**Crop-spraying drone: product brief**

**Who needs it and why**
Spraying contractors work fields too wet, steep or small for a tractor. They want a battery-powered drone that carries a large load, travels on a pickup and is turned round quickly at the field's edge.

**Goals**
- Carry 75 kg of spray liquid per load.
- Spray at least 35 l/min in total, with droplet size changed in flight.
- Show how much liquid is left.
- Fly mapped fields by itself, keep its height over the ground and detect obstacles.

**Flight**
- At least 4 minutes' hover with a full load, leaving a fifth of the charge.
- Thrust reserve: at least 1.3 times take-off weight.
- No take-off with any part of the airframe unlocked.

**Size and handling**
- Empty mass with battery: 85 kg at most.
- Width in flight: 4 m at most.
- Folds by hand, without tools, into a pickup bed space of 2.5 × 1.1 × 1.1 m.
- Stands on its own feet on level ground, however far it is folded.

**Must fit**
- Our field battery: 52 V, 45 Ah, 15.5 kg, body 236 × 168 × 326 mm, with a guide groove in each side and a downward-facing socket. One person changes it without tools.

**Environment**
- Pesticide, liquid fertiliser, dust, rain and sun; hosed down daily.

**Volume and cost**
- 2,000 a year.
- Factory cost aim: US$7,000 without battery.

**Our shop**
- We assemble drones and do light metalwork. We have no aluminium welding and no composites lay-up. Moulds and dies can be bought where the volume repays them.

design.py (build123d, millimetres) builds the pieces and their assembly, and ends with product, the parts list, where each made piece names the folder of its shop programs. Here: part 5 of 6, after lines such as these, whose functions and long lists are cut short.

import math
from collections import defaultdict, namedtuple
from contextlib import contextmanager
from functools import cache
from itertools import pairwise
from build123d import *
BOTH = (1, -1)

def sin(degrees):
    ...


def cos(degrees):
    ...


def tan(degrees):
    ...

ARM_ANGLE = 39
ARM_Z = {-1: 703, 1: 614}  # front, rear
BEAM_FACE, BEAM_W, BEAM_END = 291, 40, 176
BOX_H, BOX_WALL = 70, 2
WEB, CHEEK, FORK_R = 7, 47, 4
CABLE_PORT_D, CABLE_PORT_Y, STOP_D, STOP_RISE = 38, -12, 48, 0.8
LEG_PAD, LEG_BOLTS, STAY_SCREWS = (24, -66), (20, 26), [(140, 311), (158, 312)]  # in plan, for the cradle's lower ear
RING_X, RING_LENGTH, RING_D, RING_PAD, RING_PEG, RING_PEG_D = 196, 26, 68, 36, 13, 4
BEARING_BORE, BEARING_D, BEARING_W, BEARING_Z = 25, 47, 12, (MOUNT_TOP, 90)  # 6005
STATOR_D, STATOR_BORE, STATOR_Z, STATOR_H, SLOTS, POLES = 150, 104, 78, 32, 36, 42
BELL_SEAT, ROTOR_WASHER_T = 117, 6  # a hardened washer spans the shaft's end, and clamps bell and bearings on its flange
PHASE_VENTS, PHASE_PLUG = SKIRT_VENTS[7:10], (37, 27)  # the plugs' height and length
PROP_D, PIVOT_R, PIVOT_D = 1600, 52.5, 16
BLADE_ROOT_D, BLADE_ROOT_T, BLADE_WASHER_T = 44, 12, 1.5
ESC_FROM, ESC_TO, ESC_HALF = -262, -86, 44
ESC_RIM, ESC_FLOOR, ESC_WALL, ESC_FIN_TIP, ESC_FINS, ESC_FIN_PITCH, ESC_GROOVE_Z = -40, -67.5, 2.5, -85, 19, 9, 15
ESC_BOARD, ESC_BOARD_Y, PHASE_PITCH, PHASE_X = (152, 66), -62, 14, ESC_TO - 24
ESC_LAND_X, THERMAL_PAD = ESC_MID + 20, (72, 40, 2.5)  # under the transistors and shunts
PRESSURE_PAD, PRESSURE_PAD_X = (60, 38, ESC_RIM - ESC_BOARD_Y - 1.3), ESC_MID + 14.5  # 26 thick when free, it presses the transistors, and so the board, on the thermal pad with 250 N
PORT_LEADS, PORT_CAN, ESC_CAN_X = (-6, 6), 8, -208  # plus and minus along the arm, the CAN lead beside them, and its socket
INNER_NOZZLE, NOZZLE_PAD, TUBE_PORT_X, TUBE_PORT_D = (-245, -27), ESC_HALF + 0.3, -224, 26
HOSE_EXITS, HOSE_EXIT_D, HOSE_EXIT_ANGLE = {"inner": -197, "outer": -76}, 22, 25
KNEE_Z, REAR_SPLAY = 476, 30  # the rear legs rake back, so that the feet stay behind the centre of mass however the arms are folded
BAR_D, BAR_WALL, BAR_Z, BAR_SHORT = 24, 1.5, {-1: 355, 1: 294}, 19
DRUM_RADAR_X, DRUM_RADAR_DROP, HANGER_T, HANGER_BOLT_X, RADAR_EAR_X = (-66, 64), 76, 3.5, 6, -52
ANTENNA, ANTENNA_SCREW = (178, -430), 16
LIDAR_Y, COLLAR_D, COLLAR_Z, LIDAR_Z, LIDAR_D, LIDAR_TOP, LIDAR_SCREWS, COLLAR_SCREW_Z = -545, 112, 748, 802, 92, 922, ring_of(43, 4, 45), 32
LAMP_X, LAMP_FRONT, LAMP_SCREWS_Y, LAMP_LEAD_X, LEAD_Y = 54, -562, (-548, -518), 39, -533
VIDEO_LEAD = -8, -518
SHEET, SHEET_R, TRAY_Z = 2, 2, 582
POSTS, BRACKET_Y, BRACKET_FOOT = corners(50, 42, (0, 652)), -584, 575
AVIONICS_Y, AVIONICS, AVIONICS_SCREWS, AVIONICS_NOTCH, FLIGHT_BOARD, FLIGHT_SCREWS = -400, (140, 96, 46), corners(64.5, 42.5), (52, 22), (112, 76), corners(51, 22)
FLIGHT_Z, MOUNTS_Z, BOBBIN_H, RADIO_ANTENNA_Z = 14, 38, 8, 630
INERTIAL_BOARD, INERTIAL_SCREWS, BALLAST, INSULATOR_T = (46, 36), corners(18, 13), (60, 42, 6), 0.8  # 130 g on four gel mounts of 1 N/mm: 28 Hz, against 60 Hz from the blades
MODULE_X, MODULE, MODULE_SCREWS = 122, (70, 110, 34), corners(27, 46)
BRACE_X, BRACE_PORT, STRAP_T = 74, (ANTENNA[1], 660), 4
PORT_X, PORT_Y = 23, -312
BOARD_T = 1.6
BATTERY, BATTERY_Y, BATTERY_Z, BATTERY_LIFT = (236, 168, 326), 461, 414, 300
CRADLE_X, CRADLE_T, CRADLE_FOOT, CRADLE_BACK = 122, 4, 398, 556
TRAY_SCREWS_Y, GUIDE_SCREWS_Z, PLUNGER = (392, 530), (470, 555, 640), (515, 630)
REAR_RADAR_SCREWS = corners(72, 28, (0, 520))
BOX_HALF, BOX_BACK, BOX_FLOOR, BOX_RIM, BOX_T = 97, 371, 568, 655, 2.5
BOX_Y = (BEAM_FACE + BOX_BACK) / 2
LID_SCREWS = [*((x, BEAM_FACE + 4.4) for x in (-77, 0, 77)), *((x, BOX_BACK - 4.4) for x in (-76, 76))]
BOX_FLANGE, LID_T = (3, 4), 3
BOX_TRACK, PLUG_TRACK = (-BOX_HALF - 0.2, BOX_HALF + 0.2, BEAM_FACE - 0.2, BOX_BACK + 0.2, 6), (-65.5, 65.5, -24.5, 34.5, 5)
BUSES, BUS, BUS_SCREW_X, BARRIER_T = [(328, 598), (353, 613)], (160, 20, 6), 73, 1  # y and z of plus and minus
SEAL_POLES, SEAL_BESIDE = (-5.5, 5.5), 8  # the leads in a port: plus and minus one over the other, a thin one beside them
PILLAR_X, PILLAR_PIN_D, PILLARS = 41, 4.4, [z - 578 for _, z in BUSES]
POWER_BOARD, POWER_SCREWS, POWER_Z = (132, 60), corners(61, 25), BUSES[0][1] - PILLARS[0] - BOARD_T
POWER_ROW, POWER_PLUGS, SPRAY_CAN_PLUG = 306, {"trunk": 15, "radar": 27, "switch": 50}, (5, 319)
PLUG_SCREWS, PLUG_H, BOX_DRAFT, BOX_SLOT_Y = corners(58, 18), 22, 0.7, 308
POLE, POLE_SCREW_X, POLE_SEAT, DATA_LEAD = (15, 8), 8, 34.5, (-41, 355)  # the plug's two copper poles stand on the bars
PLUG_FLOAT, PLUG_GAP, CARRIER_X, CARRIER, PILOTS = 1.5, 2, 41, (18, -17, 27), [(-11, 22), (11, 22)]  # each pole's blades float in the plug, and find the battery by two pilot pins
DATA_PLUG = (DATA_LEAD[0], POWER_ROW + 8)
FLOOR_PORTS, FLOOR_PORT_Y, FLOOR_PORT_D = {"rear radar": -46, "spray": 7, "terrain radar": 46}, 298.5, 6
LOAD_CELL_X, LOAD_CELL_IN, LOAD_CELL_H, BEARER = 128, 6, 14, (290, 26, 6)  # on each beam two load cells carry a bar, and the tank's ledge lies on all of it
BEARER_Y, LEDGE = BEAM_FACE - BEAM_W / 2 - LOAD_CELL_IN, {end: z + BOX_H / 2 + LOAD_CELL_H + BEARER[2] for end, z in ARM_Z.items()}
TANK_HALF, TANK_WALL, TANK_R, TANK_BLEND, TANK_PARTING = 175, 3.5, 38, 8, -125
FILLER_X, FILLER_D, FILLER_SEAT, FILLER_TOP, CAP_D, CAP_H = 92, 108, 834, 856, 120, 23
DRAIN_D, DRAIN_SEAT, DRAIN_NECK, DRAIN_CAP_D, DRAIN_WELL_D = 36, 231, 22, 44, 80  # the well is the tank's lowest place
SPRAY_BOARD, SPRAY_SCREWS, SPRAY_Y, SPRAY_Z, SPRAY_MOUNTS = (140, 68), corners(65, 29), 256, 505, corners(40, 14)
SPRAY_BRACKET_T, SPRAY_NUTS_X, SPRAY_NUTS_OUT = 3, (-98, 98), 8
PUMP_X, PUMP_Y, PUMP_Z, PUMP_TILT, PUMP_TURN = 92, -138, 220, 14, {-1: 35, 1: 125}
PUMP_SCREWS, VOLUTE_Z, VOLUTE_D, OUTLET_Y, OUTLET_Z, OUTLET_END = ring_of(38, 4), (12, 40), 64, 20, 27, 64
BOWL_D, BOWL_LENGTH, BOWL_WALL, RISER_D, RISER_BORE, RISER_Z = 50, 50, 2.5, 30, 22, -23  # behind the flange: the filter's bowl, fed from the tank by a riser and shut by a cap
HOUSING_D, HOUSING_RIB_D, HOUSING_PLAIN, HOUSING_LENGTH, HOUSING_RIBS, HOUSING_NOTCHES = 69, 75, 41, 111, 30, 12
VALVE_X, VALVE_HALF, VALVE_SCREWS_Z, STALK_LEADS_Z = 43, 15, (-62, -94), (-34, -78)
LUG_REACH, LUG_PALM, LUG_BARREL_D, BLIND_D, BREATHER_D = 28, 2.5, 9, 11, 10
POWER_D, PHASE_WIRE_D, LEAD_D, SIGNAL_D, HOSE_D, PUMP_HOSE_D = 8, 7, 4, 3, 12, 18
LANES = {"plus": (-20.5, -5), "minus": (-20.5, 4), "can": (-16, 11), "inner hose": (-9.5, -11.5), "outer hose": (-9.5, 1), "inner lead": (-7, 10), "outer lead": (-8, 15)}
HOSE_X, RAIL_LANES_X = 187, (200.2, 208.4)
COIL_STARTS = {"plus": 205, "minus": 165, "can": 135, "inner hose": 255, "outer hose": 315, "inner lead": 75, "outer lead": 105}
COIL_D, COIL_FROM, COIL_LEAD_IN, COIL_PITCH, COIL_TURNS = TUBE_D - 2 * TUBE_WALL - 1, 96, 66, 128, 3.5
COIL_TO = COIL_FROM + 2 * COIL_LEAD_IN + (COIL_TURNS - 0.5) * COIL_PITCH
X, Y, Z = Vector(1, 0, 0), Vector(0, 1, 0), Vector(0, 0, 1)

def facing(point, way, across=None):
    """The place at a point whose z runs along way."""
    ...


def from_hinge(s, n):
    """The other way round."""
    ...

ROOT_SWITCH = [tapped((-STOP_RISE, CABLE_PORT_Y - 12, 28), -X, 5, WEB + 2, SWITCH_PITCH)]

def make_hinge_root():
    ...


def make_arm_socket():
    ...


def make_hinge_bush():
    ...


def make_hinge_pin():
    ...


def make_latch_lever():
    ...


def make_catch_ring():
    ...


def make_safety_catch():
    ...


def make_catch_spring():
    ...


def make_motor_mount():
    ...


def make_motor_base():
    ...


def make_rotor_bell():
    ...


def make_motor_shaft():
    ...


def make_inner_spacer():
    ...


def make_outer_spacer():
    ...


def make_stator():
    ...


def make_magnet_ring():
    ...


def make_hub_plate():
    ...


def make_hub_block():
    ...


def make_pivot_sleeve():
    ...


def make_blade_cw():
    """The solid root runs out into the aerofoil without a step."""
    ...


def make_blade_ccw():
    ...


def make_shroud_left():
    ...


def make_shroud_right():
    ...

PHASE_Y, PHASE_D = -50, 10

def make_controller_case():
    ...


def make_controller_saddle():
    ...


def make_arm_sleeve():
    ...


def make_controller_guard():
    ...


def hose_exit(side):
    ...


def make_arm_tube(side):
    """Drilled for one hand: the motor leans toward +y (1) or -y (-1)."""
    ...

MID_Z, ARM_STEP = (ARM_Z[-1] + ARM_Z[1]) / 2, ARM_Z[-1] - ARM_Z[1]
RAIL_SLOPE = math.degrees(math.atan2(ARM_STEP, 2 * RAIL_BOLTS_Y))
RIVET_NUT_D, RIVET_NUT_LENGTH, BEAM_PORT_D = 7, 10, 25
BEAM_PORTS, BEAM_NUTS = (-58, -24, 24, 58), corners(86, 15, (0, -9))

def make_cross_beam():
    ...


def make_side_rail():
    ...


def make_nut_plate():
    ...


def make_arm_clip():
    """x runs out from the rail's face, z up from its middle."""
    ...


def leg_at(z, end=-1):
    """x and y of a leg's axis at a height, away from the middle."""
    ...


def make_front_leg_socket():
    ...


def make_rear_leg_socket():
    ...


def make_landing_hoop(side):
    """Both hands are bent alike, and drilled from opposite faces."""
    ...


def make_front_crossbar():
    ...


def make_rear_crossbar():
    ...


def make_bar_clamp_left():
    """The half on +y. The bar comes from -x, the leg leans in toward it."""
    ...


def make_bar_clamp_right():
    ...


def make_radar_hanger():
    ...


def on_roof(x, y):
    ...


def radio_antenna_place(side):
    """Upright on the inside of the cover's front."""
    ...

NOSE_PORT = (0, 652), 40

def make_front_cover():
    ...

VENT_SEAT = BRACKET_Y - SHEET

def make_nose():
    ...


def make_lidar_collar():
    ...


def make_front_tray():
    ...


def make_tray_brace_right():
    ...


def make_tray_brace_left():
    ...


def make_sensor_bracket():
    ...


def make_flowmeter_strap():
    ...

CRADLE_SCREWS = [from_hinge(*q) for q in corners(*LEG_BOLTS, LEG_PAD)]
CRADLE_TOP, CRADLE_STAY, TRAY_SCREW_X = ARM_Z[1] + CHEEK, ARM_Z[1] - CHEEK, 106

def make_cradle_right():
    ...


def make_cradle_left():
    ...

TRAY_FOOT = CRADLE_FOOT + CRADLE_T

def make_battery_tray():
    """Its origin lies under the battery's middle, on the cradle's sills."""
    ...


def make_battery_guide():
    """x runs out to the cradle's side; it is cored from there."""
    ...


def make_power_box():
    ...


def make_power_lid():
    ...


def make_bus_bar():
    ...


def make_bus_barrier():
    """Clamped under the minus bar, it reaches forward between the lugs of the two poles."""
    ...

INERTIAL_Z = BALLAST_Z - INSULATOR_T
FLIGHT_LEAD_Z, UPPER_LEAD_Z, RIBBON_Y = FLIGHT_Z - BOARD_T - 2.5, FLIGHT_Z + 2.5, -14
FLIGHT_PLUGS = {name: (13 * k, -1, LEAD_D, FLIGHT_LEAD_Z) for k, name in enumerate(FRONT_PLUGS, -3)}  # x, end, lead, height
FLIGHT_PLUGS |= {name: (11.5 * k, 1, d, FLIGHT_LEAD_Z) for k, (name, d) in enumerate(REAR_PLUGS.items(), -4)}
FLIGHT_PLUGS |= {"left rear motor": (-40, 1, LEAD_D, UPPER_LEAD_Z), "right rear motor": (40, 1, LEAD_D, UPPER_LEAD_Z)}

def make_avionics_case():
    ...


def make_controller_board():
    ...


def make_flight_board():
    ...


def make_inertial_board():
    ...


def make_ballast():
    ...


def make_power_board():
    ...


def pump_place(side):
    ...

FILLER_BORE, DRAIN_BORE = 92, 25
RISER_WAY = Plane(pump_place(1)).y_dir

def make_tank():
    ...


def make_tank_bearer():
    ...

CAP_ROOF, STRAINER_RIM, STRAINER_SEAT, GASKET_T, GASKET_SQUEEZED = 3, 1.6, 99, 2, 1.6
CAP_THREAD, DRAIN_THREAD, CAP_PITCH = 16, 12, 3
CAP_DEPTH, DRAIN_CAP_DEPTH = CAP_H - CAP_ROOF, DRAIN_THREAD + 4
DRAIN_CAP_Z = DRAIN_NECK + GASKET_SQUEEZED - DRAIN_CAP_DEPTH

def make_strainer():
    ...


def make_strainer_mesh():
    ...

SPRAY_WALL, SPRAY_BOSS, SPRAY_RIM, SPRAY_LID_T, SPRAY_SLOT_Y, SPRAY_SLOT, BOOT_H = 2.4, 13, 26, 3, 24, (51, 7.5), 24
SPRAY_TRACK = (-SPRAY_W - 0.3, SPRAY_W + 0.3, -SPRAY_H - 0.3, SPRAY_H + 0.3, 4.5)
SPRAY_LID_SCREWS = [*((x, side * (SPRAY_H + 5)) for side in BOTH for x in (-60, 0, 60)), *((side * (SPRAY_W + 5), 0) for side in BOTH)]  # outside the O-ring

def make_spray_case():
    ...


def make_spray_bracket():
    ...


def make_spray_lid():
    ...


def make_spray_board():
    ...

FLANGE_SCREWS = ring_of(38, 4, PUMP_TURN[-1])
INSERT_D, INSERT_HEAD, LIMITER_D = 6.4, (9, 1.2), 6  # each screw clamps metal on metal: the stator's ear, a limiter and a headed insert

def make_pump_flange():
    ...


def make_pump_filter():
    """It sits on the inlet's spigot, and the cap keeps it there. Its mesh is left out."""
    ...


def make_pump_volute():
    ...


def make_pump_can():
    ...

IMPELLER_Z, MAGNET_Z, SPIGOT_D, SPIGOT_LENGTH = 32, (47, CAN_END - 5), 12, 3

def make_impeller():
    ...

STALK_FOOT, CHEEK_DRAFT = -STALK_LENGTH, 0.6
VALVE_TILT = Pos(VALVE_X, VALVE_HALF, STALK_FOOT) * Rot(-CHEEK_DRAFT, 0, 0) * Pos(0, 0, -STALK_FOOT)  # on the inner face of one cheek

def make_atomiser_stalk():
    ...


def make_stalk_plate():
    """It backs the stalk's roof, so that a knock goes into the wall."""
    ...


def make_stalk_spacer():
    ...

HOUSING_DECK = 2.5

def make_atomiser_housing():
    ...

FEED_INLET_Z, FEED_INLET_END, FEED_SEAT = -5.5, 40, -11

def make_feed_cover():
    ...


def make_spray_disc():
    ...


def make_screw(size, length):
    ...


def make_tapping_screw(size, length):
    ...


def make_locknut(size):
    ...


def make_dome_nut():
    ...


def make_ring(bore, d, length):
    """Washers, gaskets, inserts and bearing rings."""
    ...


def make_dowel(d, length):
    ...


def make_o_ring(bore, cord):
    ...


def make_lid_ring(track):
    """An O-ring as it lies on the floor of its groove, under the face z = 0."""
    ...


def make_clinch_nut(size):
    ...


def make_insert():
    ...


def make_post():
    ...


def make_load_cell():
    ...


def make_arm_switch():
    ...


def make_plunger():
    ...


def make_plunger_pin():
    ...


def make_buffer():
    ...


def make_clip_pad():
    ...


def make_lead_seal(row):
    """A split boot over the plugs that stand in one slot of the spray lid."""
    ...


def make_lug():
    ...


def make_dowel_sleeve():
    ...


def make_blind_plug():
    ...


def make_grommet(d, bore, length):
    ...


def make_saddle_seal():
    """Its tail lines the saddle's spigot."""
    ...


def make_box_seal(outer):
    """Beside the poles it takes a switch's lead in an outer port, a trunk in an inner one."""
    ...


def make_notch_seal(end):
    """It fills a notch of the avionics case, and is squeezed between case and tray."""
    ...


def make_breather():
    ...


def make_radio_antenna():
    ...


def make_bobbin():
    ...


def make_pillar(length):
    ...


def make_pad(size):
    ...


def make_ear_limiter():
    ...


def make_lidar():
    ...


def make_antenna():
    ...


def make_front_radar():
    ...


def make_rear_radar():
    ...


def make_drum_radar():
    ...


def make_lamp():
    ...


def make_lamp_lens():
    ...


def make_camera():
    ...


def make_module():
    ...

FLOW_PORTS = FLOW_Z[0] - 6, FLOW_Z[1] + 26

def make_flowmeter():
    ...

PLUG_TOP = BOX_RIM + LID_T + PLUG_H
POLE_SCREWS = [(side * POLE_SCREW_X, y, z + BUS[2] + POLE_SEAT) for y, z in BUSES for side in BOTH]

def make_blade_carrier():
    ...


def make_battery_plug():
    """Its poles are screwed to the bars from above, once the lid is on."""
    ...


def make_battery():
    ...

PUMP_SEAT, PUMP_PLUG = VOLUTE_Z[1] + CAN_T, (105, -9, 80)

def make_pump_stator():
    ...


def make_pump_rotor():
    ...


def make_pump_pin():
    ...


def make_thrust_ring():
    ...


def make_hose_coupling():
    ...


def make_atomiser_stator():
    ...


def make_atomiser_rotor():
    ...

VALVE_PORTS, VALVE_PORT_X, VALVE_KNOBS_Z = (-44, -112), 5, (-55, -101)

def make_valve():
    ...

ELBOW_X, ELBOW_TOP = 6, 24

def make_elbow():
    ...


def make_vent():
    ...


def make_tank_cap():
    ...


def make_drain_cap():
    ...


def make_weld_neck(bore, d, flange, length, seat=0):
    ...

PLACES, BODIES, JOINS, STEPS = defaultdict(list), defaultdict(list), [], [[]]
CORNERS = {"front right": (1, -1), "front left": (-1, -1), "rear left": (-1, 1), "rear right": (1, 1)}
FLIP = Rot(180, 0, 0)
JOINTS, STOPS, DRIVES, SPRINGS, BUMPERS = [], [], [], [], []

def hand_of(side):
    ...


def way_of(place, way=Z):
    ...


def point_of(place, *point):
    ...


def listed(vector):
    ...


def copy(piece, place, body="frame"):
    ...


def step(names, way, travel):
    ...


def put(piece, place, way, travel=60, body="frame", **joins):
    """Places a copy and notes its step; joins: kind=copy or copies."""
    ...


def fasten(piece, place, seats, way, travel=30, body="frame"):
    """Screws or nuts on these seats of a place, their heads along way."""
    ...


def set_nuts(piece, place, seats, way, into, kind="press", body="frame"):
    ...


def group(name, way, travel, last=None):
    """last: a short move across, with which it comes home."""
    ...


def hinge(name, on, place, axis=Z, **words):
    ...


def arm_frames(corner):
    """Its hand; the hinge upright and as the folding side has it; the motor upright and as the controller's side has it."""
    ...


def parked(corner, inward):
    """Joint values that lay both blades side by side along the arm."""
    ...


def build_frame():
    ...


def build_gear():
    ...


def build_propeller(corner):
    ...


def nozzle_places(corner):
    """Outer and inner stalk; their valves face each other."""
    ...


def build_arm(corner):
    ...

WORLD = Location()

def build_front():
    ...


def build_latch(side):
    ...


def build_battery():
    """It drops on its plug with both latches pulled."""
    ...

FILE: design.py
def build_cap(name, piece, liner, neck, at, depth, thread):
    """It unscrews along the z of its place, and takes its gasket with it."""
    up = way_of(at)
    with group(name, up, 30):
        cap = put(piece, at, up, body=name)
        gasket = put(liner, at * Pos(0, 0, depth - GASKET_T), -up, 25, name, press=cap)
        if piece == "Tank cap":
            put("Tank vent", at * Pos(0, 0, CAP_H), up, 10, name, snap=cap)
    JOINTS.append({"name": name, "type": "screw", "on": "frame", "moves": name, "at": listed(at.position), "axis": listed(up), "pitch": CAP_PITCH, "range": [0, 360 * math.ceil((thread + 4) / CAP_PITCH)],
                   "comes_out": True, "holds_by": [gasket, neck]})
    STOPS.append({"joint": name, "at": 0, "between": [gasket, neck]})


def build_rear():
    with group("power box", Y, 60):
        case = put("Power box", WORLD, Y)
        set_nuts("Lead grommet", WORLD, [(0, BOX_SLOT_Y, BOX_FLOOR)], -Z, case)
        set_nuts("Signal grommet", WORLD, [(x, FLOOR_PORT_Y, BOX_FLOOR) for x in FLOOR_PORTS.values()], -Z, case)
        set_nuts("Breather", WORLD, [(0, BOX_Y, BOX_FLOOR)], -Z, case)
    drawn = lambda z: (BOX_RIM - ARM_Z[1] - z) * tan(BOX_DRAFT)  # the walls lean in toward the floor
    fasten("Screw M5x12", WORLD, [(x, BEAM_FACE + BOX_T + drawn(z - 4), ARM_Z[1] + z) for x, z in BEAM_NUTS], Y, 100)
    set_nuts("Blind plug", WORLD, [(x, BOX_BACK - drawn(z + 7), ARM_Z[1] + z) for x, z in BEAM_NUTS], Y, case)
    for x in BEAM_PORTS:
        put("Outer box seal" if abs(x) == max(BEAM_PORTS) else "Inner box seal", facing((x, BEAM_FACE + BOX_T + drawn(0), ARM_Z[1]), Y, X * math.copysign(1, x)), Y, 14, press=case)
    with group("power board", Z, 90):
        board = put("Power board", Pos(0, BOX_Y, POWER_Z), Z)
        for piece, (y, _) in zip(("Plus pillar", "Minus pillar"), BUSES):
            put(piece, Pos(PILLAR_X, y, POWER_Z + BOARD_T), Z, 10, solder=board)
    fasten("Tapping screw 2.9", WORLD, [(x, BOX_Y + y, POWER_Z + BOARD_T) for x, y in POWER_SCREWS], Z, 90)
    for k, (y, z) in enumerate(BUSES):
        at = Pos(0, y, z)
        if k:
            put("Bus barrier", at * Pos(0, 0, -BARRIER_T), Z)
        put("Bus bar", at, Z)
        fasten("Tapping screw 3.5", at, [(side * BUS_SCREW_X, 0, BUS[2]) for side in BOTH], Z, 70)
        fasten("Screw M5x12", at, [(PILLAR_X, 0, BUS[2])], Z, 70)
        step([copy("Cable lug", at * Pos(x, 0, BUS[2])) for x in BEAM_PORTS], Z, 60)
        fasten("Screw M5x8", at, [(x, 0, BUS[2] + LUG_PALM) for x in BEAM_PORTS], Z, 60)
    at = Pos(0, BOX_Y, BOX_RIM)
    put("Box O-ring", Pos(0, 0, BOX_RIM), Z, 20)
    with group("power lid", Z, 70):
        put("Power lid", at, Z)
        top = at * Pos(0, 0, LID_T)
        put("Plug O-ring", top, Z, 20)
        plug = copy("Battery plug", top)
        step([plug, *(copy("Blade carrier", top * Pos(side * CARRIER_X, 0, PLUG_H)) for side in BOTH)], Z, 70)
        fasten("Screw M4x8", at, [(x, y, 0) for x, y in PLUG_SCREWS], -Z)
    fasten("Screw M6x40", WORLD, POLE_SCREWS, Z, 90)
    set_nuts("Blind plug", WORLD, [(x, y, PLUG_TOP - 2) for x, y, _ in POLE_SCREWS], Z, plug)
    fasten("Sealing washer", WORLD, [(x, y, BOX_RIM + LID_T) for x, y in LID_SCREWS], Z)
    fasten("Tapping screw 2.9x13", WORLD, [(x, y, BOX_RIM + LID_T + 1) for x, y in LID_SCREWS], Z)
    for piece, side in (("Cradle right", 1), ("Cradle left", -1)):
        with group(piece.lower(), Y, 120, X * side * -15):
            set_nuts("Clinch nut M6", WORLD, [(side * (CRADLE_X + CRADLE_T), *PLUNGER)], X * side, put(piece, WORLD, Z))
            build_latch(side)
            put("Battery guide", Pos(side * CRADLE_X, BATTERY_Y, 0) * Rot(0, 0, 90 - side * 90), -X * side, 30)
            fasten("Tapping screw 4.2", WORLD, [(side * (CRADLE_X + CRADLE_T), BATTERY_Y, z) for z in GUIDE_SCREWS_Z], X * side)
        fasten("Screw M6x12", WORLD, [(side * x, y, CRADLE_TOP + CRADLE_T) for x, y in CRADLE_SCREWS], Z)
        fasten("Screw M6x12", WORLD, [(side * x, y, CRADLE_STAY - CRADLE_T) for x, y in STAY_SCREWS], -Z)
    put("Battery tray", Pos(0, BATTERY_Y, TRAY_FOOT), Vector(0, 1, 0), 200)
    fasten("Tapping screw 4.2", WORLD, [(side * TRAY_SCREW_X, y, CRADLE_FOOT) for side in BOTH for y in TRAY_SCREWS_Y], -Z)
    put("Rear radar", WORLD, Y)
    fasten("Screw M4x12", WORLD, [(x, CRADLE_BACK, z) for x, z in REAR_RADAR_SCREWS], -Y)


def build_pump(side, tank):
    fixed, impeller = pump_place(side), f"{'right' if side > 0 else 'left'} impeller"
    at, out = fixed * Rot(0, 0, PUMP_TURN[side]), way_of(fixed)
    back = fixed * Pos(0, 0, -BOWL_LENGTH) * FLIP
    with group(f"pump flange {side}", -RISER_WAY, 60):
        flange = put("Pump flange", fixed, out, weld=tank)
        set_nuts("Insert M4", fixed, [(x, y, 0) for x, y in FLANGE_SCREWS], -Z, flange)
        neck = put("Drain neck", back, -out, 30, weld=flange)
        put("Pump filter", fixed, -out, 80)
        build_cap(f"{hand_of(side)} filter cap", "Drain cap", "Drain gasket", neck, back * Pos(0, 0, DRAIN_CAP_Z), DRAIN_CAP_DEPTH, DRAIN_THREAD)
    put("O-ring 24", at * Pos(0, 0, VOLUTE_Z[0] + 1.3), out, 10)
    with group(f"volute {side}", out, 20):
        volute = put("Pump volute", at, out)
        put("Hose coupling", at * facing((OUTLET_END, OUTLET_Y, OUTLET_Z), X), way_of(at, X), 25, snap=volute)
    with group(f"wet end {side}", out, 50):
        can = put("Pump can", at, out)
        put("O-ring 56", at * Pos(0, 0, VOLUTE_Z[1] - 1.3), -out, 10)
        magnet = put("Pump rotor", at, -out, 45, impeller)
        put("Thrust ring", at, -out, 25, impeller, press=put("Impeller", at, -out, 25, impeller, press=magnet))
        put("Pump pin", at, -out, 90, press=can)
    fasten("Limiter", at, [(x, y, VOLUTE_Z[0]) for x, y in PUMP_SCREWS], Z, 40)
    stator = put("Pump stator", at, out, 55)
    fasten("Screw M4x45", at, [(x, y, PUMP_SEAT + 4) for x, y in PUMP_SCREWS], Z, 45)
    hinge(impeller, "frame", at * Pos(0, 0, MAGNET_Z[0]), -Z)
    DRIVES.append({"joint": impeller, "by": [stator, magnet], "rated": 0.2, "peak": 0.3, "speed": 54000})


def build_spray_controller():
    at = facing((0, SPRAY_Y, SPRAY_Z), Y, X)
    with group("spray controller", -Z, 100):
        put("Spray case", at, Y)
        put("Spray board", at * Pos(0, 0, SPRAY_BOSS), Y, 40)
        fasten("Tapping screw 2.9", at, [(x, y, SPRAY_BOSS + BOARD_T) for x, y in SPRAY_SCREWS], Z)
        put("Spray O-ring", at * Pos(0, 0, SPRAY_RIM), Y, 20)
        lid = put("Spray lid", at, Y, 40)
        fasten("Tapping screw 2.9", at, [(x, y, SPRAY_RIM + SPRAY_LID_T) for x, y in SPRAY_LID_SCREWS], Z)
        for piece in ("Upper lead seal", "Lower lead seal"):
            put(piece, at, Y, 20, press=lid)
        put("Spray bracket", WORLD, -Y)
        fasten("Tapping screw 2.9", at, [(x, y, -SPRAY_BRACKET_T) for x, y in SPRAY_MOUNTS], -Z)
    fasten("Screw M5x12", WORLD, [(x, BEAM_FACE - BEAM_W / 2 + SPRAY_NUTS_OUT, ARM_Z[1] - BOX_H / 2 - SPRAY_BRACKET_T) for x in SPRAY_NUTS_X], -Z)


def build_tank():
    bearers = []
    for end in BOTH:
        at, seats = Pos(0, end * BEARER_Y, LEDGE[end]), [side * LOAD_CELL_X for side in BOTH]
        fasten("Load cell", at, [(x, 0, -BEARER[2] - LOAD_CELL_H) for x in seats], Z, 20)
        bearers.append(put("Tank bearer", at * Pos(0, 0, -BEARER[2]), Z, 20))
        fasten("Screw M5x12", at, [(x, 0, 0) for x in seats], Z)
    with group("tank", Z, 625):
        tank = put("Tank", WORLD, Z, rests=bearers)
        for side in BOTH:
            build_pump(side, tank)
        filler = put("Filler neck", Pos(FILLER_X, TANK_PARTING, FILLER_SEAT), Z, 30, weld=tank)
        drain = put("Drain neck", Pos(0, TANK_PARTING, DRAIN_SEAT) * FLIP, -Z, 60, weld=tank)
    build_cap("drain cap", "Drain cap", "Drain gasket", drain, Pos(0, TANK_PARTING, DRAIN_SEAT) * FLIP * Pos(0, 0, DRAIN_CAP_Z), DRAIN_CAP_DEPTH, DRAIN_THREAD)
    at = Pos(FILLER_X, TANK_PARTING, FILLER_TOP - STRAINER_RIM)
    with group("strainer", Z, 80):
        put("Strainer mesh", at, Z, 80, weld=put("Strainer", at, Z, rests=filler))
    build_cap("filler cap", "Tank cap", "Filler gasket", filler, at * Pos(0, 0, STRAINER_RIM + GASKET_SQUEEZED - CAP_DEPTH), CAP_DEPTH, CAP_THREAD)


def build():
    build_frame()
    build_gear()
    for corner in CORNERS:
        build_arm(corner)
    build_rear()
    build_spray_controller()
    build_front()
    build_tank()
    for corner in CORNERS:
        build_propeller(corner)
    build_battery()


def copies(piece, part):
    return [place * part for place in PLACES[piece]]


# ======================================================================== cables and hoses

SPRAY_OUT, CELL_LEAD_X = SPRAY_Y + SPRAY_RIM + SPRAY_LID_T + BOOT_H + 17, 98
RED, DARK, MILKY, SMOKY = "red rubber", "black rubber", "white plastic", "dark grey plastic"


def on(body, place, *points):
    return [(body, point_of(place, *point)) for point in points]


def fixed(*points):
    return on("frame", WORLD, *points)


def cable(d, finish, *runs):
    """Through the corners of the runs, each rounded to a little over three diameters. A stop that has a direction is passed as it is."""
    stops = [stop for run in runs for stop in run]
    ways = [(b[1] - a[1]).normalized() for a, b in zip(stops, stops[1:])]
    through = [(*stops[0], ways[0])]
    for (body, corner, *heading), into, out in zip(stops[1:], ways, ways[1:]):
        angle = into.get_angle(out)
        reach = 3.2 * d * tan(angle / 2)
        if heading or angle < 3:
            through.append((body, corner, *(heading or [out])))
        else:
            crown = corner + (out - into).normalized() * reach * tan(angle / 4)
            through += [(body, corner - into * reach, into), *([(body, crown, (into + out).normalized())] if angle > 50 else []), (body, corner + out * reach, out)]
    through.append((*stops[-1], ways[-1]))
    return {"d": d, "finish": finish, "through": [[body, [round(v, 2) for v in point], listed(way)] for body, point, way in through]}


def hinge_run(corner, lane, d, start):
    """From a corner in the root, through the port, and round the coil."""
    side, upright = arm_frames(corner)[:2]
    y, z = LANES[lane]
    arm, coil = f"{corner} arm", []
    spoke = lambda quarter: Vector(0, side * cos(COIL_STARTS[lane] + 90 * quarter), sin(COIL_STARTS[lane] + 90 * quarter)) * (COIL_D - d) / 2
    level = lambda point: [(arm, point_of(upright, point), way_of(upright, X))]
    for k in range(1, round(4 * COIL_TURNS)):
        heading = (X * COIL_PITCH + spoke(k + 1) * 2 * math.pi).normalized()
        coil.append((arm, point_of(upright, X * (COIL_FROM + COIL_LEAD_IN + (k - 1) * COIL_PITCH / 4) + spoke(k)), way_of(upright, heading)))
    run = on("frame", upright, (start, side * y, z), *[(-1, side * y, z)] * (start < -30)) + level(Vector(14, side * y, z))
    end = spoke(4 * COIL_TURNS)
    return run + level(X * COIL_FROM + spoke(0)) + coil + level(X * COIL_TO + end) + on(arm, upright, X * (COIL_TO + 20) + end)


def meets(lane, x=None, y=None):
    """Where a lane, drawn back into the frame, crosses a line of the plan."""
    u, v = from_hinge(0, LANES[lane][0])
    return (x - u) / cos(ARM_ANGLE) if x else (y - v) / sin(ARM_ANGLE)


def rail_z(y, above):
    return MID_Z - y * tan(RAIL_SLOPE) + above


def flight_plug(name):
    x, end, _, z = FLIGHT_PLUGS[name]
    return x, AVIONICS_Y + end * (FLIGHT_BOARD[1] / 2 - 2), TRAY_Z + SHEET + z


def from_front_beam(name, port, z, out=0):
    """Out of a port of the front beam, down the tray's wall, to the flight board."""
    plug = flight_plug(name)
    return fixed((port, -BEAM_FACE - 24 - out, z), (plug[0], -BEAM_FACE - 36 - out, plug[2]), plug)


def power_plug(name, side, port, above, y):
    """Up from the power board and out through the seal of a port, to a corner in the beam."""
    x, z = side * (port - SEAL_BESIDE), ARM_Z[1] + above
    return fixed((side * POWER_PLUGS[name], POWER_ROW, POWER_Z + BOARD_T + 4), (x, POWER_ROW + 3 + above, z), (x, y, z))


def through_floor(port, x, y, low):
    """From a plug of the power board, over its front edge and down through a grommet."""
    foot, over = POWER_Z + BOARD_T + 4, POWER_Z + BOARD_T + 14
    return fixed((x, y, foot), (x, y, over), (FLOOR_PORTS[port], FLOOR_PORT_Y, over), (FLOOR_PORTS[port], FLOOR_PORT_Y, low))


def from_cell(side, end, to):
    """Out of a load cell, along the beam's top and across it."""
    y, z = end * BEARER_Y, ARM_Z[end] + BOX_H / 2 + 7
    return fixed((side * (LOAD_CELL_X - 11.8), y, z), (side * CELL_LEAD_X, y, z), (side * CELL_LEAD_X, to, z))


def spray_plug(x, row, further=0):
    """Out through a slot of the spray board's lid."""
    z = SPRAY_Z + row * SPRAY_SLOT_Y
    return fixed((x, SPRAY_Y + SPRAY_BOSS + BOARD_T + 4, z), (x, SPRAY_OUT + further, z))

def arm_cables(corner):
    (sx, sy), (side, upright, at, motor, controller) = CORNERS[corner], arm_frames(corner)
    arm, board_y, hand, found = f"{corner} arm", ESC_BOARD_Y + BOARD_T, hand_of(sx), []
    for k, (lane, finish, (y, z)) in enumerate(zip(("plus", "minus"), (RED, DARK), BUSES)):
        x, port = sx * BEAM_PORTS[3 if sy > 0 else 2], ARM_Z[1] + SEAL_POLES[k]
        run = fixed((x, y - LUG_REACH, z + BUS[2] + LUG_BARREL_D / 2)) + [("frame", Vector(x, BEAM_FACE + 5, port), -Y)]
        if sy > 0:
            run += fixed((x, 262, port)) + hinge_run(corner, lane, POWER_D, meets(lane, y=274))
        else:
            rail, beam, low = RAIL_LANES_X[k], 257.5 + 8.2 * k, ARM_Z[1] - 28
            run += fixed((x, beam, port), (sx * (64 + 14 * k), beam, low), (sx * rail, beam, low), (sx * rail, 170, rail_z(170, 0)), (sx * rail, -190, rail_z(-190, LANES[lane][1])))
            run += hinge_run(corner, lane, POWER_D, meets(lane, x=rail) - 16 * k)
        found.append(cable(POWER_D, finish, run, on(arm, controller, (TUBE_PORT_X + PORT_LEADS[k], 2 + 12 * k, 0), (TUBE_PORT_X + PORT_LEADS[k], board_y, 0))))
    z = ARM_Z[sy] + LANES["can"][1]
    if sy > 0:  # its own lead, along the rail beside the trunk
        x, high = sx * (RAIL_LANES_X[0] - 0.7), ARM_Z[-1] + 17.5
        run = from_front_beam(f"{hand} rear motor", sx * 29, ARM_Z[-1] + 6, 9)[::-1] + fixed((sx * 29, -257, high - 9), (sx * 70, -256, high), (x, -256, high), (x, -200, rail_z(-200, 21)), (x, 234, ARM_Z[1] + 22))
        run += on("frame", upright, (-36, side * LANES["can"][0], 21)) + hinge_run(corner, "can", LEAD_D, -36)[1:]
    else:
        run = from_front_beam(f"{hand} motor", sx * 53, z - 6)[::-1] + fixed((sx * 53, -264, z - 6)) + hinge_run(corner, "can", LEAD_D, meets("can", y=264))
    into_case = on(arm, controller, (TUBE_PORT_X, 6, -side * PORT_CAN), (TUBE_PORT_X, ESC_RIM - 8, -side * PORT_CAN), (ESC_CAN_X, board_y + 4, 0))
    found.append(cable(LEAD_D, DARK, run, into_case))
    switch = ROOT_SWITCH[0].at
    z = ARM_Z[sy] + side * switch.Z
    lead = on("frame", at, (-16.4, switch.Y, switch.Z), (-21, switch.Y, switch.Z)) + fixed((sx * 130, sy * 272.6, z))
    if sy > 0:
        run = fixed((sx * 86, 272.6, z), (sx * 50, 279, z)) + power_plug("switch", sx, BEAM_PORTS[3], 0, 279)[::-1]
    else:
        run = fixed((sx * 66, -270, ARM_Z[sy] + 2)) + from_front_beam(f"{hand} switch", sx * 64, ARM_Z[-1])
    found.append(cable(SIGNAL_D, DARK, lead, run))
    for k, (x, y) in zip((1, 0, -1), PHASE_VENTS):
        z = k * PHASE_PITCH
        found.append(cable(PHASE_WIRE_D, DARK, on(arm, motor, *((u, side * v, w) for u, v, w in ((PHASE_X, board_y, z), (PHASE_X + 9, PHASE_Y, z), (ESC_TO + 10, PHASE_Y, z), (x, y, z), (x, y, STATOR_Z - 5))))))
    return found


def spray_lines(corner):
    (sx, _), (side, _, _, motor, controller) = CORNERS[corner], arm_frames(corner)
    arm, out, found = f"{corner} arm", hose_exit(side), []
    beside = out.rotate(Axis.X, -90 * side)
    for k, (which, place) in enumerate(sorted(nozzle_places(corner).items())):
        valve, exit_x, lane = place * VALVE_TILT * Pos(VALVE_PORT_X, 1 - VALVE_HALF, 0), X * HOSE_EXITS[which], f"{which} hose"
        x, top, z = sx * (PORT_X + 6 - 12 * k), FLOW_PORTS[1] + 39 + 12 * k, ARM_Z[1] + LANES[lane][1]
        run = fixed((x, PORT_Y, FLOW_PORTS[1]), (x, PORT_Y, top), (sx * 120, -290, top), (sx * HOSE_X, -240, top), (sx * HOSE_X, 130, z)) + hinge_run(corner, lane, HOSE_D, meets(lane, x=HOSE_X))
        run += on(arm, motor, *[beside * 18 - out * 9 - X * 195, out * -14 - X * 135] * k, exit_x - out * (19 - 5 * k), exit_x + out * (58 - 8 * k))
        found.append(cable(HOSE_D, MILKY, run, on(arm, valve, (0, 0, VALVE_PORTS[0] + 16), (0, 0, VALVE_PORTS[0]))))
        found.append(cable(9, SMOKY, on(arm, valve, (0, 0, VALVE_PORTS[1])), on(arm, place, (FEED_INLET_END + ELBOW_X, 0, STALK_FOOT - HOUSING_LENGTH + FEED_INLET_Z + ELBOW_TOP))))
        lane, driver = f"{which} lead", STALK_FOOT - HOUSING_DECK
        x, z = sx * (122 - 10 * k), SPRAY_Z + SPRAY_SLOT_Y
        run = spray_plug(sx * (28 + 15 * k), 1) + fixed((sx * 72, SPRAY_OUT, z - 5 + 10 * k), (x, SPRAY_OUT, z - 5 + 10 * k), (x, 245, z - 5 + 10 * k), (x, 245, ARM_Z[1] + LANES[lane][1])) + hinge_run(corner, lane, LEAD_D, meets(lane, y=245))
        run += on(arm, motor, *[out * 18 - beside * 14 - X * 180] * k, exit_x + beside * 8.3 + out * 13 - X * 20, exit_x + beside * 8.3 + out * 13, exit_x + beside * 8.3 + out * 48)
        found.append(cable(LEAD_D, DARK, run, on(arm, place, (38, 0, STALK_LEADS_Z[0] + 22), (38, 0, STALK_LEADS_Z[0]), (0, 0, STALK_LEADS_Z[0]), (0, 0, driver))))
        found.append(cable(SIGNAL_D, DARK, on(arm, place, (VALVE_X - 9, 0, STALK_LEADS_Z[1]), (9, 0, STALK_LEADS_Z[1]), (9, 0, driver))))
    pump = pump_place(sx) * Rot(0, 0, PUMP_TURN[sx])
    outlet = on("frame", pump, (OUTLET_END + 7, OUTLET_Y, OUTLET_Z), (OUTLET_END + 61, OUTLET_Y, OUTLET_Z))
    found.append(cable(PUMP_HOSE_D, MILKY, outlet, fixed((sx * PORT_X, PORT_Y, FLOW_PORTS[0] - 117), (sx * PORT_X, PORT_Y, FLOW_PORTS[0]))))
    run, low = on("frame", pump, PUMP_PLUG, Vector(PUMP_PLUG) + X * (17 if sx > 0 else 31)), FLOW_PORTS[1] + 29
    x = run[1][1].X
    run += fixed((x, -248, 355), (x, -248, low), (sx * HOSE_X, -248, low), (sx * HOSE_X, 245, low), (sx * 110, SPRAY_OUT, SPRAY_Z - SPRAY_SLOT_Y))
    found.append(cable(5, DARK, run, spray_plug(sx * 43, -1)[::-1]))
    low = SPRAY_Z - SPRAY_SLOT_Y - 12
    run = from_cell(sx, 1, 244) + fixed((sx * CELL_LEAD_X, 244, low), (sx * CELL_LEAD_X, SPRAY_OUT + 10, low))
    found.append(cable(SIGNAL_D, DARK, run, spray_plug(sx * 28, -1, 10)[::-1]))
    return found


def nose_cables():
    found, port = [], NOSE_PORT[0][1]
    for name, (u, v), end in (("radar", (0, 0), [(0, VENT_SEAT, port)]), ("lidar", (0, 10), [(0, LIDAR_Y, port + 10), (0, LIDAR_Y, LIDAR_Z)]), ("camera", (0, -10), [(0, LEAD_Y, port - 10), (0, LEAD_Y, BRACKET_FOOT)]),
                              *((f"{hand_of(side)} lamp", (side * 11, 0), [(side * 11, -495, port), (side * LAMP_LEAD_X, LEAD_Y, port), (side * LAMP_LEAD_X, LEAD_Y, BRACKET_FOOT)]) for side in BOTH)):
        plug = flight_plug(name)
        found.append(cable(LEAD_D, DARK, fixed(plug, (plug[0], -463, plug[2]), (u, -463, port + v), *end)))
    for side, module in ((1, "radio"), (-1, "computer")):
        plug, face = flight_plug(module), AVIONICS_Y - MODULE[1] / 2
        found.append(cable(LEAD_D, DARK, fixed(plug, (plug[0], -470, plug[2]), (side * 96, -470, plug[2]), (side * 96, face, plug[2]))))
        foot, top = on_roof(side * ANTENNA[0], ANTENNA[1]), TRAY_Z + 2 * SHEET + MODULE[2]
        found.append(cable(SIGNAL_D, DARK, fixed(foot, (foot.X, *BRACE_PORT), (MODULE_X + side * 6, *BRACE_PORT), (MODULE_X + side * 6, foot.Y, top))))
        at, x, y, z = radio_antenna_place(side), MODULE_X + side * 18, BRACE_PORT[0] - 6, BRACE_PORT[1] - 5
        found.append(cable(SIGNAL_D, DARK, on("frame", at, (0, 0, 1.2), (0, 0, 30)), fixed(*[(-110, y, z)] * (side < 0), (x, y, z), (x, y, top))))
        plug, x = flight_plug(f"{hand_of(side)} cell"), side * 108
        found.append(cable(SIGNAL_D, DARK, from_cell(side, -1, -308), fixed((x, -316, 730), (x, -316, 630), (plug[0], -330, plug[2] + 8), (plug[0], -342, plug[2]), plug)))
    low, high = FLIGHT_Z + 1, INERTIAL_Z - BOARD_T - 1
    found.append(cable(0.8, MILKY, on("frame", Pos(0, AVIONICS_Y, TRAY_Z + SHEET), (0, RIBBON_Y - 2, high), (0, -40, high), (0, -40, low), (0, RIBBON_Y - 2, low))))
    plug = flight_plug("flowmeter")
    found.append(cable(SIGNAL_D, DARK, fixed((38, -324, 470), (60, -324, 470), (60, -316, plug[2] - 5), (plug[0], -316, plug[2]), plug)))
    return found


def ethernet_cables():
    """From lidar and camera to the computer, and from there to the radio."""
    front, back, z, port = AVIONICS_Y - MODULE[1] / 2, AVIONICS_Y + MODULE[1] / 2, TRAY_Z + 20, NOSE_PORT[0][1]
    x, found = VIDEO_LEAD[0], []
    for (y, start), level, socket in (((LIDAR_Y, LIDAR_Z), port + 11, -MODULE_X - 4), ((VIDEO_LEAD[1], BRACKET_FOOT), port - 11, 12 - MODULE_X)):
        found.append(cable(LEAD_D, DARK, fixed((x, y, start), (x, y, level), (x, -470, level), (socket, -470, level), (socket, -470, z), (socket, front, z))))
    return [*found, cable(LEAD_D, DARK, fixed((-MODULE_X, back, z), (-MODULE_X, -306, z), (MODULE_X, -306, z), (MODULE_X, back, z)))]


def trunk_cables():
    found, low, high = [], ARM_Z[1] + 22, ARM_Z[-1] + 22
    for side in BOTH:  # the flight controller's own supply and the rear accessories' CAN run along the left rail, the other supplies along the right one
        x = side * sum(RAIL_LANES_X) / 2
        run = power_plug("trunk", side, BEAM_PORTS[2], 0, 262) + fixed((side * 16, 262, low), (x, 262, low), (x, 225, low), (x, -215, high), (x, -258, high), (side * 60, -258, high), (side * 24, -262, ARM_Z[-1]))
        found.append(cable(LEAD_D, DARK, run, from_front_beam(f"{hand_of(side)} trunk", side * 24, ARM_Z[-1])))
    x, y, z = *DATA_LEAD, BOX_RIM - 14
    found.append(cable(SIGNAL_D, DARK, fixed((x, y, BOX_RIM + LID_T), (x, y, z), (*DATA_PLUG, z), (*DATA_PLUG, POWER_Z + BOARD_T + 4))))
    found.append(cable(PHASE_WIRE_D, DARK, fixed((0, BOX_SLOT_Y, POWER_Z), (0, BOX_SLOT_Y, 543), (0, SPRAY_OUT + 28, 543)), spray_plug(0, -1, 28)[::-1]))
    found.append(cable(SIGNAL_D, DARK, through_floor("spray", *SPRAY_CAN_PLUG, 552), fixed((15, SPRAY_OUT, 552)), spray_plug(15, -1)[::-1]))
    x, y, z = -CRADLE_X - CRADLE_T - 3, CRADLE_BACK + 15, 520
    found.append(cable(SIGNAL_D, DARK, through_floor("rear radar", -POWER_PLUGS["radar"], POWER_ROW, 550), fixed((x, 350, 550), (x, 400, z), (x, y, z), (-80.5, y, z))))
    behind = lambda z, inward=0: (leg_at(z, 1)[0] - inward, leg_at(z, 1)[1] + 30, z)
    x, y, z = DRUM_RADAR_X[1] + HANGER_T / 2, leg_at(BAR_Z[1], 1)[1] + 45, BAR_Z[1] - DRUM_RADAR_DROP
    run = fixed((150, 352, 545), behind(KNEE_Z, 14), behind(BAR_Z[1]), (x, *behind(BAR_Z[1])[1:]), (x, y + 22, z), (x - 22, y + 22, z), (x - 22, y, z))
    found.append(cable(SIGNAL_D, DARK, through_floor("terrain radar", POWER_PLUGS["radar"], POWER_ROW, 550), run))
    return found


def cables():
    lines = [*(arm_cables(corner) for corner in CORNERS), spray_lines("rear left"), spray_lines("rear right"), nose_cables(), ethernet_cables(), trunk_cables()]
    return [one for some in lines for one in some]


if __name__ == "__main__":
    build()
    assembly = Compound(children=[
        *copies("Cross beam", make_cross_beam()),  # Cross beam
        *copies("Side rail", make_side_rail()),  # Side rail
        *copies("Nut plate", make_nut_plate()),  # Nut plate
        *copies("Hinge root", make_hinge_root()),  # Hinge root
        *copies("Arm clip", make_arm_clip()),  # Arm clip
        *copies("Landing hoop right", make_landing_hoop(1)),  # Landing hoop right
        *copies("Landing hoop left", make_landing_hoop(-1)),  # Landing hoop left
        *copies("Front leg socket", make_front_leg_socket()),  # Front leg socket
        *copies("Rear leg socket", make_rear_leg_socket()),  # Rear leg socket
        *copies("Front crossbar", make_front_crossbar()),  # Front crossbar
        *copies("Rear crossbar", make_rear_crossbar()),  # Rear crossbar
        *copies("Bar clamp left", make_bar_clamp_left()),  # Bar clamp left
        *copies("Bar clamp right", make_bar_clamp_right()),  # Bar clamp right
        *copies("Radar hanger", make_radar_hanger()),  # Radar hanger
        *copies("Arm socket", make_arm_socket()),  # Arm socket
        *copies("Hinge bush", make_hinge_bush()),  # Hinge bush
        *copies("Hinge pin", make_hinge_pin()),  # Hinge pin
        *copies("Latch lever", make_latch_lever()),  # Latch lever
        *copies("Catch ring", make_catch_ring()),  # Catch ring
        *copies("Safety catch", make_safety_catch()),  # Safety catch
        *copies("Catch spring", make_catch_spring()),  # Catch spring
        *copies("Motor mount", make_motor_mount()),  # Motor mount
        *copies("Motor base", make_motor_base()),  # Motor base
        *copies("Motor shaft", make_motor_shaft()),  # Motor shaft
        *copies("Inner spacer", make_inner_spacer()),  # Inner spacer
        *copies("Outer spacer", make_outer_spacer()),  # Outer spacer
        *copies("Rotor bell", make_rotor_bell()),  # Rotor bell
        *copies("Hub plate", make_hub_plate()),  # Hub plate
        *copies("Hub block", make_hub_block()),  # Hub block
        *copies("Pivot sleeve", make_pivot_sleeve()),  # Pivot sleeve
        *copies("Shroud left", make_shroud_left()),  # Shroud left
        *copies("Shroud right", make_shroud_right()),  # Shroud right
        *copies("Controller case", make_controller_case()),  # Controller case
        *copies("Controller saddle", make_controller_saddle()),  # Controller saddle
        *copies("Controller guard", make_controller_guard()),  # Controller guard
        *copies("Arm sleeve", make_arm_sleeve()),  # Arm sleeve
        *copies("Controller board", make_controller_board()),  # Controller board
        *copies("Front tray", make_front_tray()),  # Front tray
        *copies("Tray brace right", make_tray_brace_right()),  # Tray brace right
        *copies("Tray brace left", make_tray_brace_left()),  # Tray brace left
        *copies("Sensor bracket", make_sensor_bracket()),  # Sensor bracket
        *copies("Flowmeter strap", make_flowmeter_strap()),  # Flowmeter strap
        *copies("Front cover", make_front_cover()),  # Front cover
        *copies("Nose", make_nose()),  # Nose
        *copies("Lidar collar", make_lidar_collar()),  # Lidar collar
        *copies("Avionics case", make_avionics_case()),  # Avionics case
        *copies("Flight board", make_flight_board()),  # Flight board
        *copies("Inertial board", make_inertial_board()),  # Inertial board
        *copies("Ballast", make_ballast()),  # Ballast
        *copies("Power box", make_power_box()),  # Power box
        *copies("Power lid", make_power_lid()),  # Power lid
        *copies("Power board", make_power_board()),  # Power board
        *copies("Bus bar", make_bus_bar()),  # Bus bar
        *copies("Bus barrier", make_bus_barrier()),  # Bus barrier
        *copies("Cradle right", make_cradle_right()),  # Cradle right
        *copies("Cradle left", make_cradle_left()),  # Cradle left
        *copies("Battery tray", make_battery_tray()),  # Battery tray
        *copies("Battery guide", make_battery_guide()),  # Battery guide
        *copies("Tank", make_tank()),  # Tank
        *copies("Tank bearer", make_tank_bearer()),  # Tank bearer
        *copies("Strainer", make_strainer()),  # Strainer
        *copies("Spray bracket", make_spray_bracket()),  # Spray bracket
        *copies("Spray case", make_spray_case()),  # Spray case
        *copies("Spray lid", make_spray_lid()),  # Spray lid
        *copies("Spray board", make_spray_board()),  # Spray board
        *copies("Pump flange", make_pump_flange()),  # Pump flange
        *copies("Pump volute", make_pump_volute()),  # Pump volute
        *copies("Pump can", make_pump_can()),  # Pump can
        *copies("Impeller", make_impeller()),  # Impeller
        *copies("Atomiser stalk", make_atomiser_stalk()),  # Atomiser stalk
        *copies("Stalk plate", make_stalk_plate()),  # Stalk plate
        *copies("Stalk spacer", make_stalk_spacer()),  # Stalk spacer
        *copies("Atomiser housing", make_atomiser_housing()),  # Atomiser housing
        *copies("Feed cover", make_feed_cover()),  # Feed cover
        *copies("Spray disc", make_spray_disc()),  # Spray disc
        *copies("Arm tube cw", make_arm_tube(1)),  # Arm tube cw
        *copies("Arm tube ccw", make_arm_tube(-1)),  # Arm tube ccw
        *copies("Blade cw", make_blade_cw()),  # Blade cw
        *copies("Blade ccw", make_blade_ccw()),  # Blade ccw
        *copies("Stator", make_stator()),  # Stator
        *copies("Magnet ring", make_magnet_ring()),  # Magnet ring
        *copies("Bearing outer ring", make_ring(32.3, BEARING_D, BEARING_W)),  # Bearing outer ring
        *copies("Bearing inner ring", make_ring(BEARING_BORE, 32, BEARING_W)),  # Bearing inner ring
        *copies("Blade washer", make_ring(PIVOT_D + 0.2, 43, BLADE_WASHER_T)),  # Blade washer
        *copies("Thermal pad", make_pad(THERMAL_PAD)),  # Thermal pad
        *copies("Pressure pad", make_pad(PRESSURE_PAD)),  # Pressure pad
        *copies("Arm switch", make_arm_switch()),  # Arm switch
        *copies("Load cell", make_load_cell()),  # Load cell
        *copies("Lidar", make_lidar()),  # Lidar
        *copies("Antenna", make_antenna()),  # Antenna
        *copies("Radio antenna", make_radio_antenna()),  # Radio antenna
        *copies("Front radar", make_front_radar()),  # Front radar
        *copies("Rear radar", make_rear_radar()),  # Rear radar
        *copies("Drum radar", make_drum_radar()),  # Drum radar
        *copies("Lamp", make_lamp()),  # Lamp
        *copies("Lamp lens", make_lamp_lens()),  # Lamp lens
        *copies("Camera", make_camera()),  # Camera
        *copies("Perception computer", make_module()),  # Perception computer
        *copies("Radio module", make_module()),  # Radio module
        *copies("Flowmeter", make_flowmeter()),  # Flowmeter
        *copies("Battery", make_battery()),  # Battery
        *copies("Battery plug", make_battery_plug()),  # Battery plug
        *copies("Blade carrier", make_blade_carrier()),  # Blade carrier
        *copies("Battery latch", make_plunger()),  # Battery latch
        *copies("Battery latch pin", make_plunger_pin()),  # Battery latch pin
        *copies("Clip pad", make_clip_pad()),  # Clip pad
        *copies("Hinge buffer", make_buffer()),  # Hinge buffer
        *copies("Upper lead seal", make_lead_seal(-1)),  # Upper lead seal
        *copies("Lower lead seal", make_lead_seal(1)),  # Lower lead seal
        *copies("Cable lug", make_lug()),  # Cable lug
        *copies("Plus pillar", make_pillar(PILLARS[0])),  # Plus pillar
        *copies("Minus pillar", make_pillar(PILLARS[1])),  # Minus pillar
        *copies("Phase connector", make_ring(PHASE_WIRE_D, 11, PHASE_PLUG[1])),  # Phase connector
        *copies("Blind plug", make_blind_plug()),  # Blind plug
        *copies("Port grommet", make_grommet(BEAM_PORT_D, BEAM_PORT_D - 2, 4)),  # Port grommet
        *copies("Saddle seal", make_saddle_seal()),  # Saddle seal
        *copies("Outer box seal", make_box_seal(True)),  # Outer box seal
        *copies("Inner box seal", make_box_seal(False)),  # Inner box seal
        *copies("Front notch seal", make_notch_seal(-1)),  # Front notch seal
        *copies("Rear notch seal", make_notch_seal(1)),  # Rear notch seal
        *copies("Breather", make_breather()),  # Breather
        *copies("Root grommet", make_grommet(CABLE_PORT_D, CABLE_PORT_D - 2, WEB - STOP_RISE)),  # Root grommet
        *copies("Lead grommet", make_grommet(PHASE_D, PHASE_WIRE_D, 4)),  # Lead grommet
        *copies("Signal grommet", make_grommet(FLOOR_PORT_D, SIGNAL_D, BOX_T)),  # Signal grommet
        *copies("Post", make_post()),  # Post
        *copies("Board mount", make_bobbin()),  # Board mount
        *copies("Pump stator", make_pump_stator()),  # Pump stator
        *copies("Pump rotor", make_pump_rotor()),  # Pump rotor
        *copies("Pump pin", make_pump_pin()),  # Pump pin
        *copies("Thrust ring", make_thrust_ring()),  # Thrust ring
        *copies("Hose coupling", make_hose_coupling()),  # Hose coupling
        *copies("Atomiser stator", make_atomiser_stator()),  # Atomiser stator
        *copies("Atomiser rotor", make_atomiser_rotor()),  # Atomiser rotor
        *copies("Spray valve", make_valve()),  # Spray valve
        *copies("Feed elbow", make_elbow()),  # Feed elbow
        *copies("Filler neck", make_weld_neck(FILLER_BORE, FILLER_D, FILLER_D + 8, FILLER_TOP - FILLER_SEAT, STRAINER_SEAT)),  # Filler neck
        *copies("Drain neck", make_weld_neck(DRAIN_BORE, DRAIN_D, DRAIN_D + 14, DRAIN_NECK)),  # Drain neck
        *copies("Pump filter", make_pump_filter()),  # Pump filter
        *copies("Tank cap", make_tank_cap()),  # Tank cap
        *copies("Drain cap", make_drain_cap()),  # Drain cap
        *copies("Tank vent", make_vent()),  # Tank vent
        *copies("Strainer mesh", make_strainer_mesh()),  # Strainer mesh
        *copies("Filler gasket", make_ring(STRAINER_SEAT, FILLER_D + 0.2, GASKET_T)),  # Filler gasket
        *copies("Drain gasket", make_ring(DRAIN_BORE - 1, DRAIN_D + 0.2, GASKET_T)),  # Drain gasket
        *copies("O-ring 24", make_o_ring(24, 2)),  # O-ring 24
        *copies("O-ring 56", make_o_ring(56, 2)),  # O-ring 56
        *copies("Box O-ring", make_lid_ring(BOX_TRACK)),  # Box O-ring
        *copies("Plug O-ring", make_lid_ring(PLUG_TRACK)),  # Plug O-ring
        *copies("Spray O-ring", make_lid_ring(SPRAY_TRACK)),  # Spray O-ring
        *copies("Rivet nut", make_ring(5, RIVET_NUT_D, RIVET_NUT_LENGTH)),  # Rivet nut
        *copies("Rotor washer", make_ring(10.5, 30, ROTOR_WASHER_T)),  # Rotor washer
        *copies("Large washer", make_ring(10.5, 30, 2.5)),  # Large washer
        *copies("Washer M10", make_ring(10.5, 20, 2)),  # Washer M10
        *copies("Insulating washer", make_ring(3.2, 7, INSULATOR_T)),  # Insulating washer
        *copies("Sealing washer", make_ring(3, 7, 1)),  # Sealing washer
        *copies("Lever pin", make_dowel(8, 90)),  # Lever pin
        *copies("Latch pin", make_dowel(8, 28)),  # Latch pin
        *copies("Catch pin", make_ring(1.8, 3, 24)),  # Catch pin
        *copies("Ring peg", make_ring(2.4, RING_PEG_D, 6)),  # Ring peg
        *copies("Dowel sleeve", make_dowel_sleeve()),  # Dowel sleeve
        *copies("Clinch nut M4", make_clinch_nut(4)),  # Clinch nut M4
        *copies("Clinch nut M5", make_clinch_nut(5)),  # Clinch nut M5
        *copies("Clinch nut M6", make_clinch_nut(6)),  # Clinch nut M6
        *copies("Insert M4", make_insert()),  # Insert M4
        *copies("Limiter", make_ring(4.3, LIMITER_D, PUMP_SEAT - VOLUTE_Z[0])),  # Limiter
        *copies("Ear limiter", make_ear_limiter()),  # Ear limiter
        *copies("Dome nut", make_dome_nut()),  # Dome nut
        *copies("Locknut M4", make_locknut(4)),  # Locknut M4
        *copies("Locknut M5", make_locknut(5)),  # Locknut M5
        *copies("Locknut M10", make_locknut(10)),  # Locknut M10
        *copies("Tapping screw 2.9", make_tapping_screw(2.9, 9.5)),  # Tapping screw 2.9
        *copies("Tapping screw 2.9x13", make_tapping_screw(2.9, 13)),  # Tapping screw 2.9x13
        *copies("Tapping screw 3.5", make_tapping_screw(3.5, 13)),  # Tapping screw 3.5
        *copies("Tapping screw 4.2", make_tapping_screw(4.2, 13)),  # Tapping screw 4.2
        *copies("Screw M3x5", make_screw(3, 5)),  # Screw M3x5

        *copies("Screw M3x8", make_screw(3, 8)),  # Screw M3x8
        *copies("Screw M3x12", make_screw(3, 12)),  # Screw M3x12
        *copies("Screw M3x16", make_screw(3, 16)),  # Screw M3x16
        *copies("Screw M4x8", make_screw(4, 8)),  # Screw M4x8
        *copies("Screw M4x10", make_screw(4, 10)),  # Screw M4x10
        *copies("Screw M4x12", make_screw(4, 12)),  # Screw M4x12
        *copies("Screw M4x16", make_screw(4, 16)),  # Screw M4x16
        *copies("Screw M4x20", make_screw(4, 20)),  # Screw M4x20
        *copies("Screw M4x40", make_screw(4, 40)),  # Screw M4x40
        *copies("Screw M4x45", make_screw(4, 45)),  # Screw M4x45
        *copies("Screw M4x60", make_screw(4, 60)),  # Screw M4x60
        *copies("Screw M5x8", make_screw(5, 8)),  # Screw M5x8
        *copies("Screw M5x10", make_screw(5, 10)),  # Screw M5x10
        *copies("Screw M5x12", make_screw(5, 12)),  # Screw M5x12
        *copies("Screw M5x16", make_screw(5, 16)),  # Screw M5x16
        *copies("Screw M5x20", make_screw(5, 20)),  # Screw M5x20
        *copies("Screw M5x25", make_screw(5, 25)),  # Screw M5x25
        *copies("Screw M5x45", make_screw(5, 45)),  # Screw M5x45
        *copies("Screw M6x8", make_screw(6, 8)),  # Screw M6x8
        *copies("Screw M6x12", make_screw(6, 12)),  # Screw M6x12
        *copies("Screw M6x16", make_screw(6, 16)),  # Screw M6x16
        *copies("Screw M6x40", make_screw(6, 40)),  # Screw M6x40
        *copies("Screw M8x20", make_screw(8, 20)),  # Screw M8x20
        *copies("Screw M10x25", make_screw(10, 25)),  # Screw M10x25
    ])

    BLACK, SLATE, BLUE, NATURAL = "#161618 plastic", "#484b5b plastic", "#11519b plastic", "#dcdad8 plastic"
    ANODISED, GRAPHITE, LEG_BLACK, BLACKENED = "#141416 anodised aluminium", "#2c2c2e paint", "#0c0c14 anodised aluminium", "blackened steel"
    PLUG = "floating blade battery connector 60 V, 500 A steady and 900 A for 30 s, sealed, with pilot pins, CAN contacts and two bolted copper poles"

    def made(folder, material, finish, **words):
        return {"folder": folder, "material": material, "finish": finish, **words}

    def unit(name, finish, grams, **words):
        return {"bought": name, "finish": finish, "grams": grams, **words}

    def every(ending, value):
        return {j["name"]: value for j in JOINTS if j["name"].endswith(ending)}

    def pump_flow(side):
        at = pump_place(side) * Rot(0, 0, PUMP_TURN[side])
        return {"of": "water", "bar": 3, "in": listed(point_of(at, 0, 0, -3)), "out": listed(point_of(at, OUTLET_END + 4, OUTLET_Y, OUTLET_Z)), "bore": 10}

    stowed = {name: value for corner, (_, end) in CORNERS.items() for name, value in parked(corner, end < 0).items()}
    product = {
        "name": "J150 agricultural spraying drone",
        "yearly": 2000,
        "pieces": {
            "Cross beam": made("cross_beam", "aluminium 6061-T6", ANODISED),
            "Side rail": made("side_rail", "aluminium 6061-T6", ANODISED),
            "Nut plate": made("nut_plate", "aluminium 7075-T6", ANODISED),
            "Hinge root": made("hinge_root", "aluminium 6061-T6", ANODISED),
            "Arm clip": made("arm_clip", "PA6-GF30", BLACK),
            "Landing hoop right": made("landing_hoop_right", "aluminium 6061-T6", LEG_BLACK),
            "Landing hoop left": made("landing_hoop_left", "aluminium 6061-T6", LEG_BLACK),
            "Front leg socket": made("front_leg_socket", "aluminium A380", GRAPHITE),
            "Rear leg socket": made("rear_leg_socket", "aluminium A380", GRAPHITE),
            "Front crossbar": made("front_crossbar", "aluminium 6061-T6", LEG_BLACK),
            "Rear crossbar": made("rear_crossbar", "aluminium 6061-T6", LEG_BLACK),
            "Bar clamp left": made("bar_clamp_left", "PA6-GF30", BLACK),
            "Bar clamp right": made("bar_clamp_right", "PA6-GF30", BLACK),
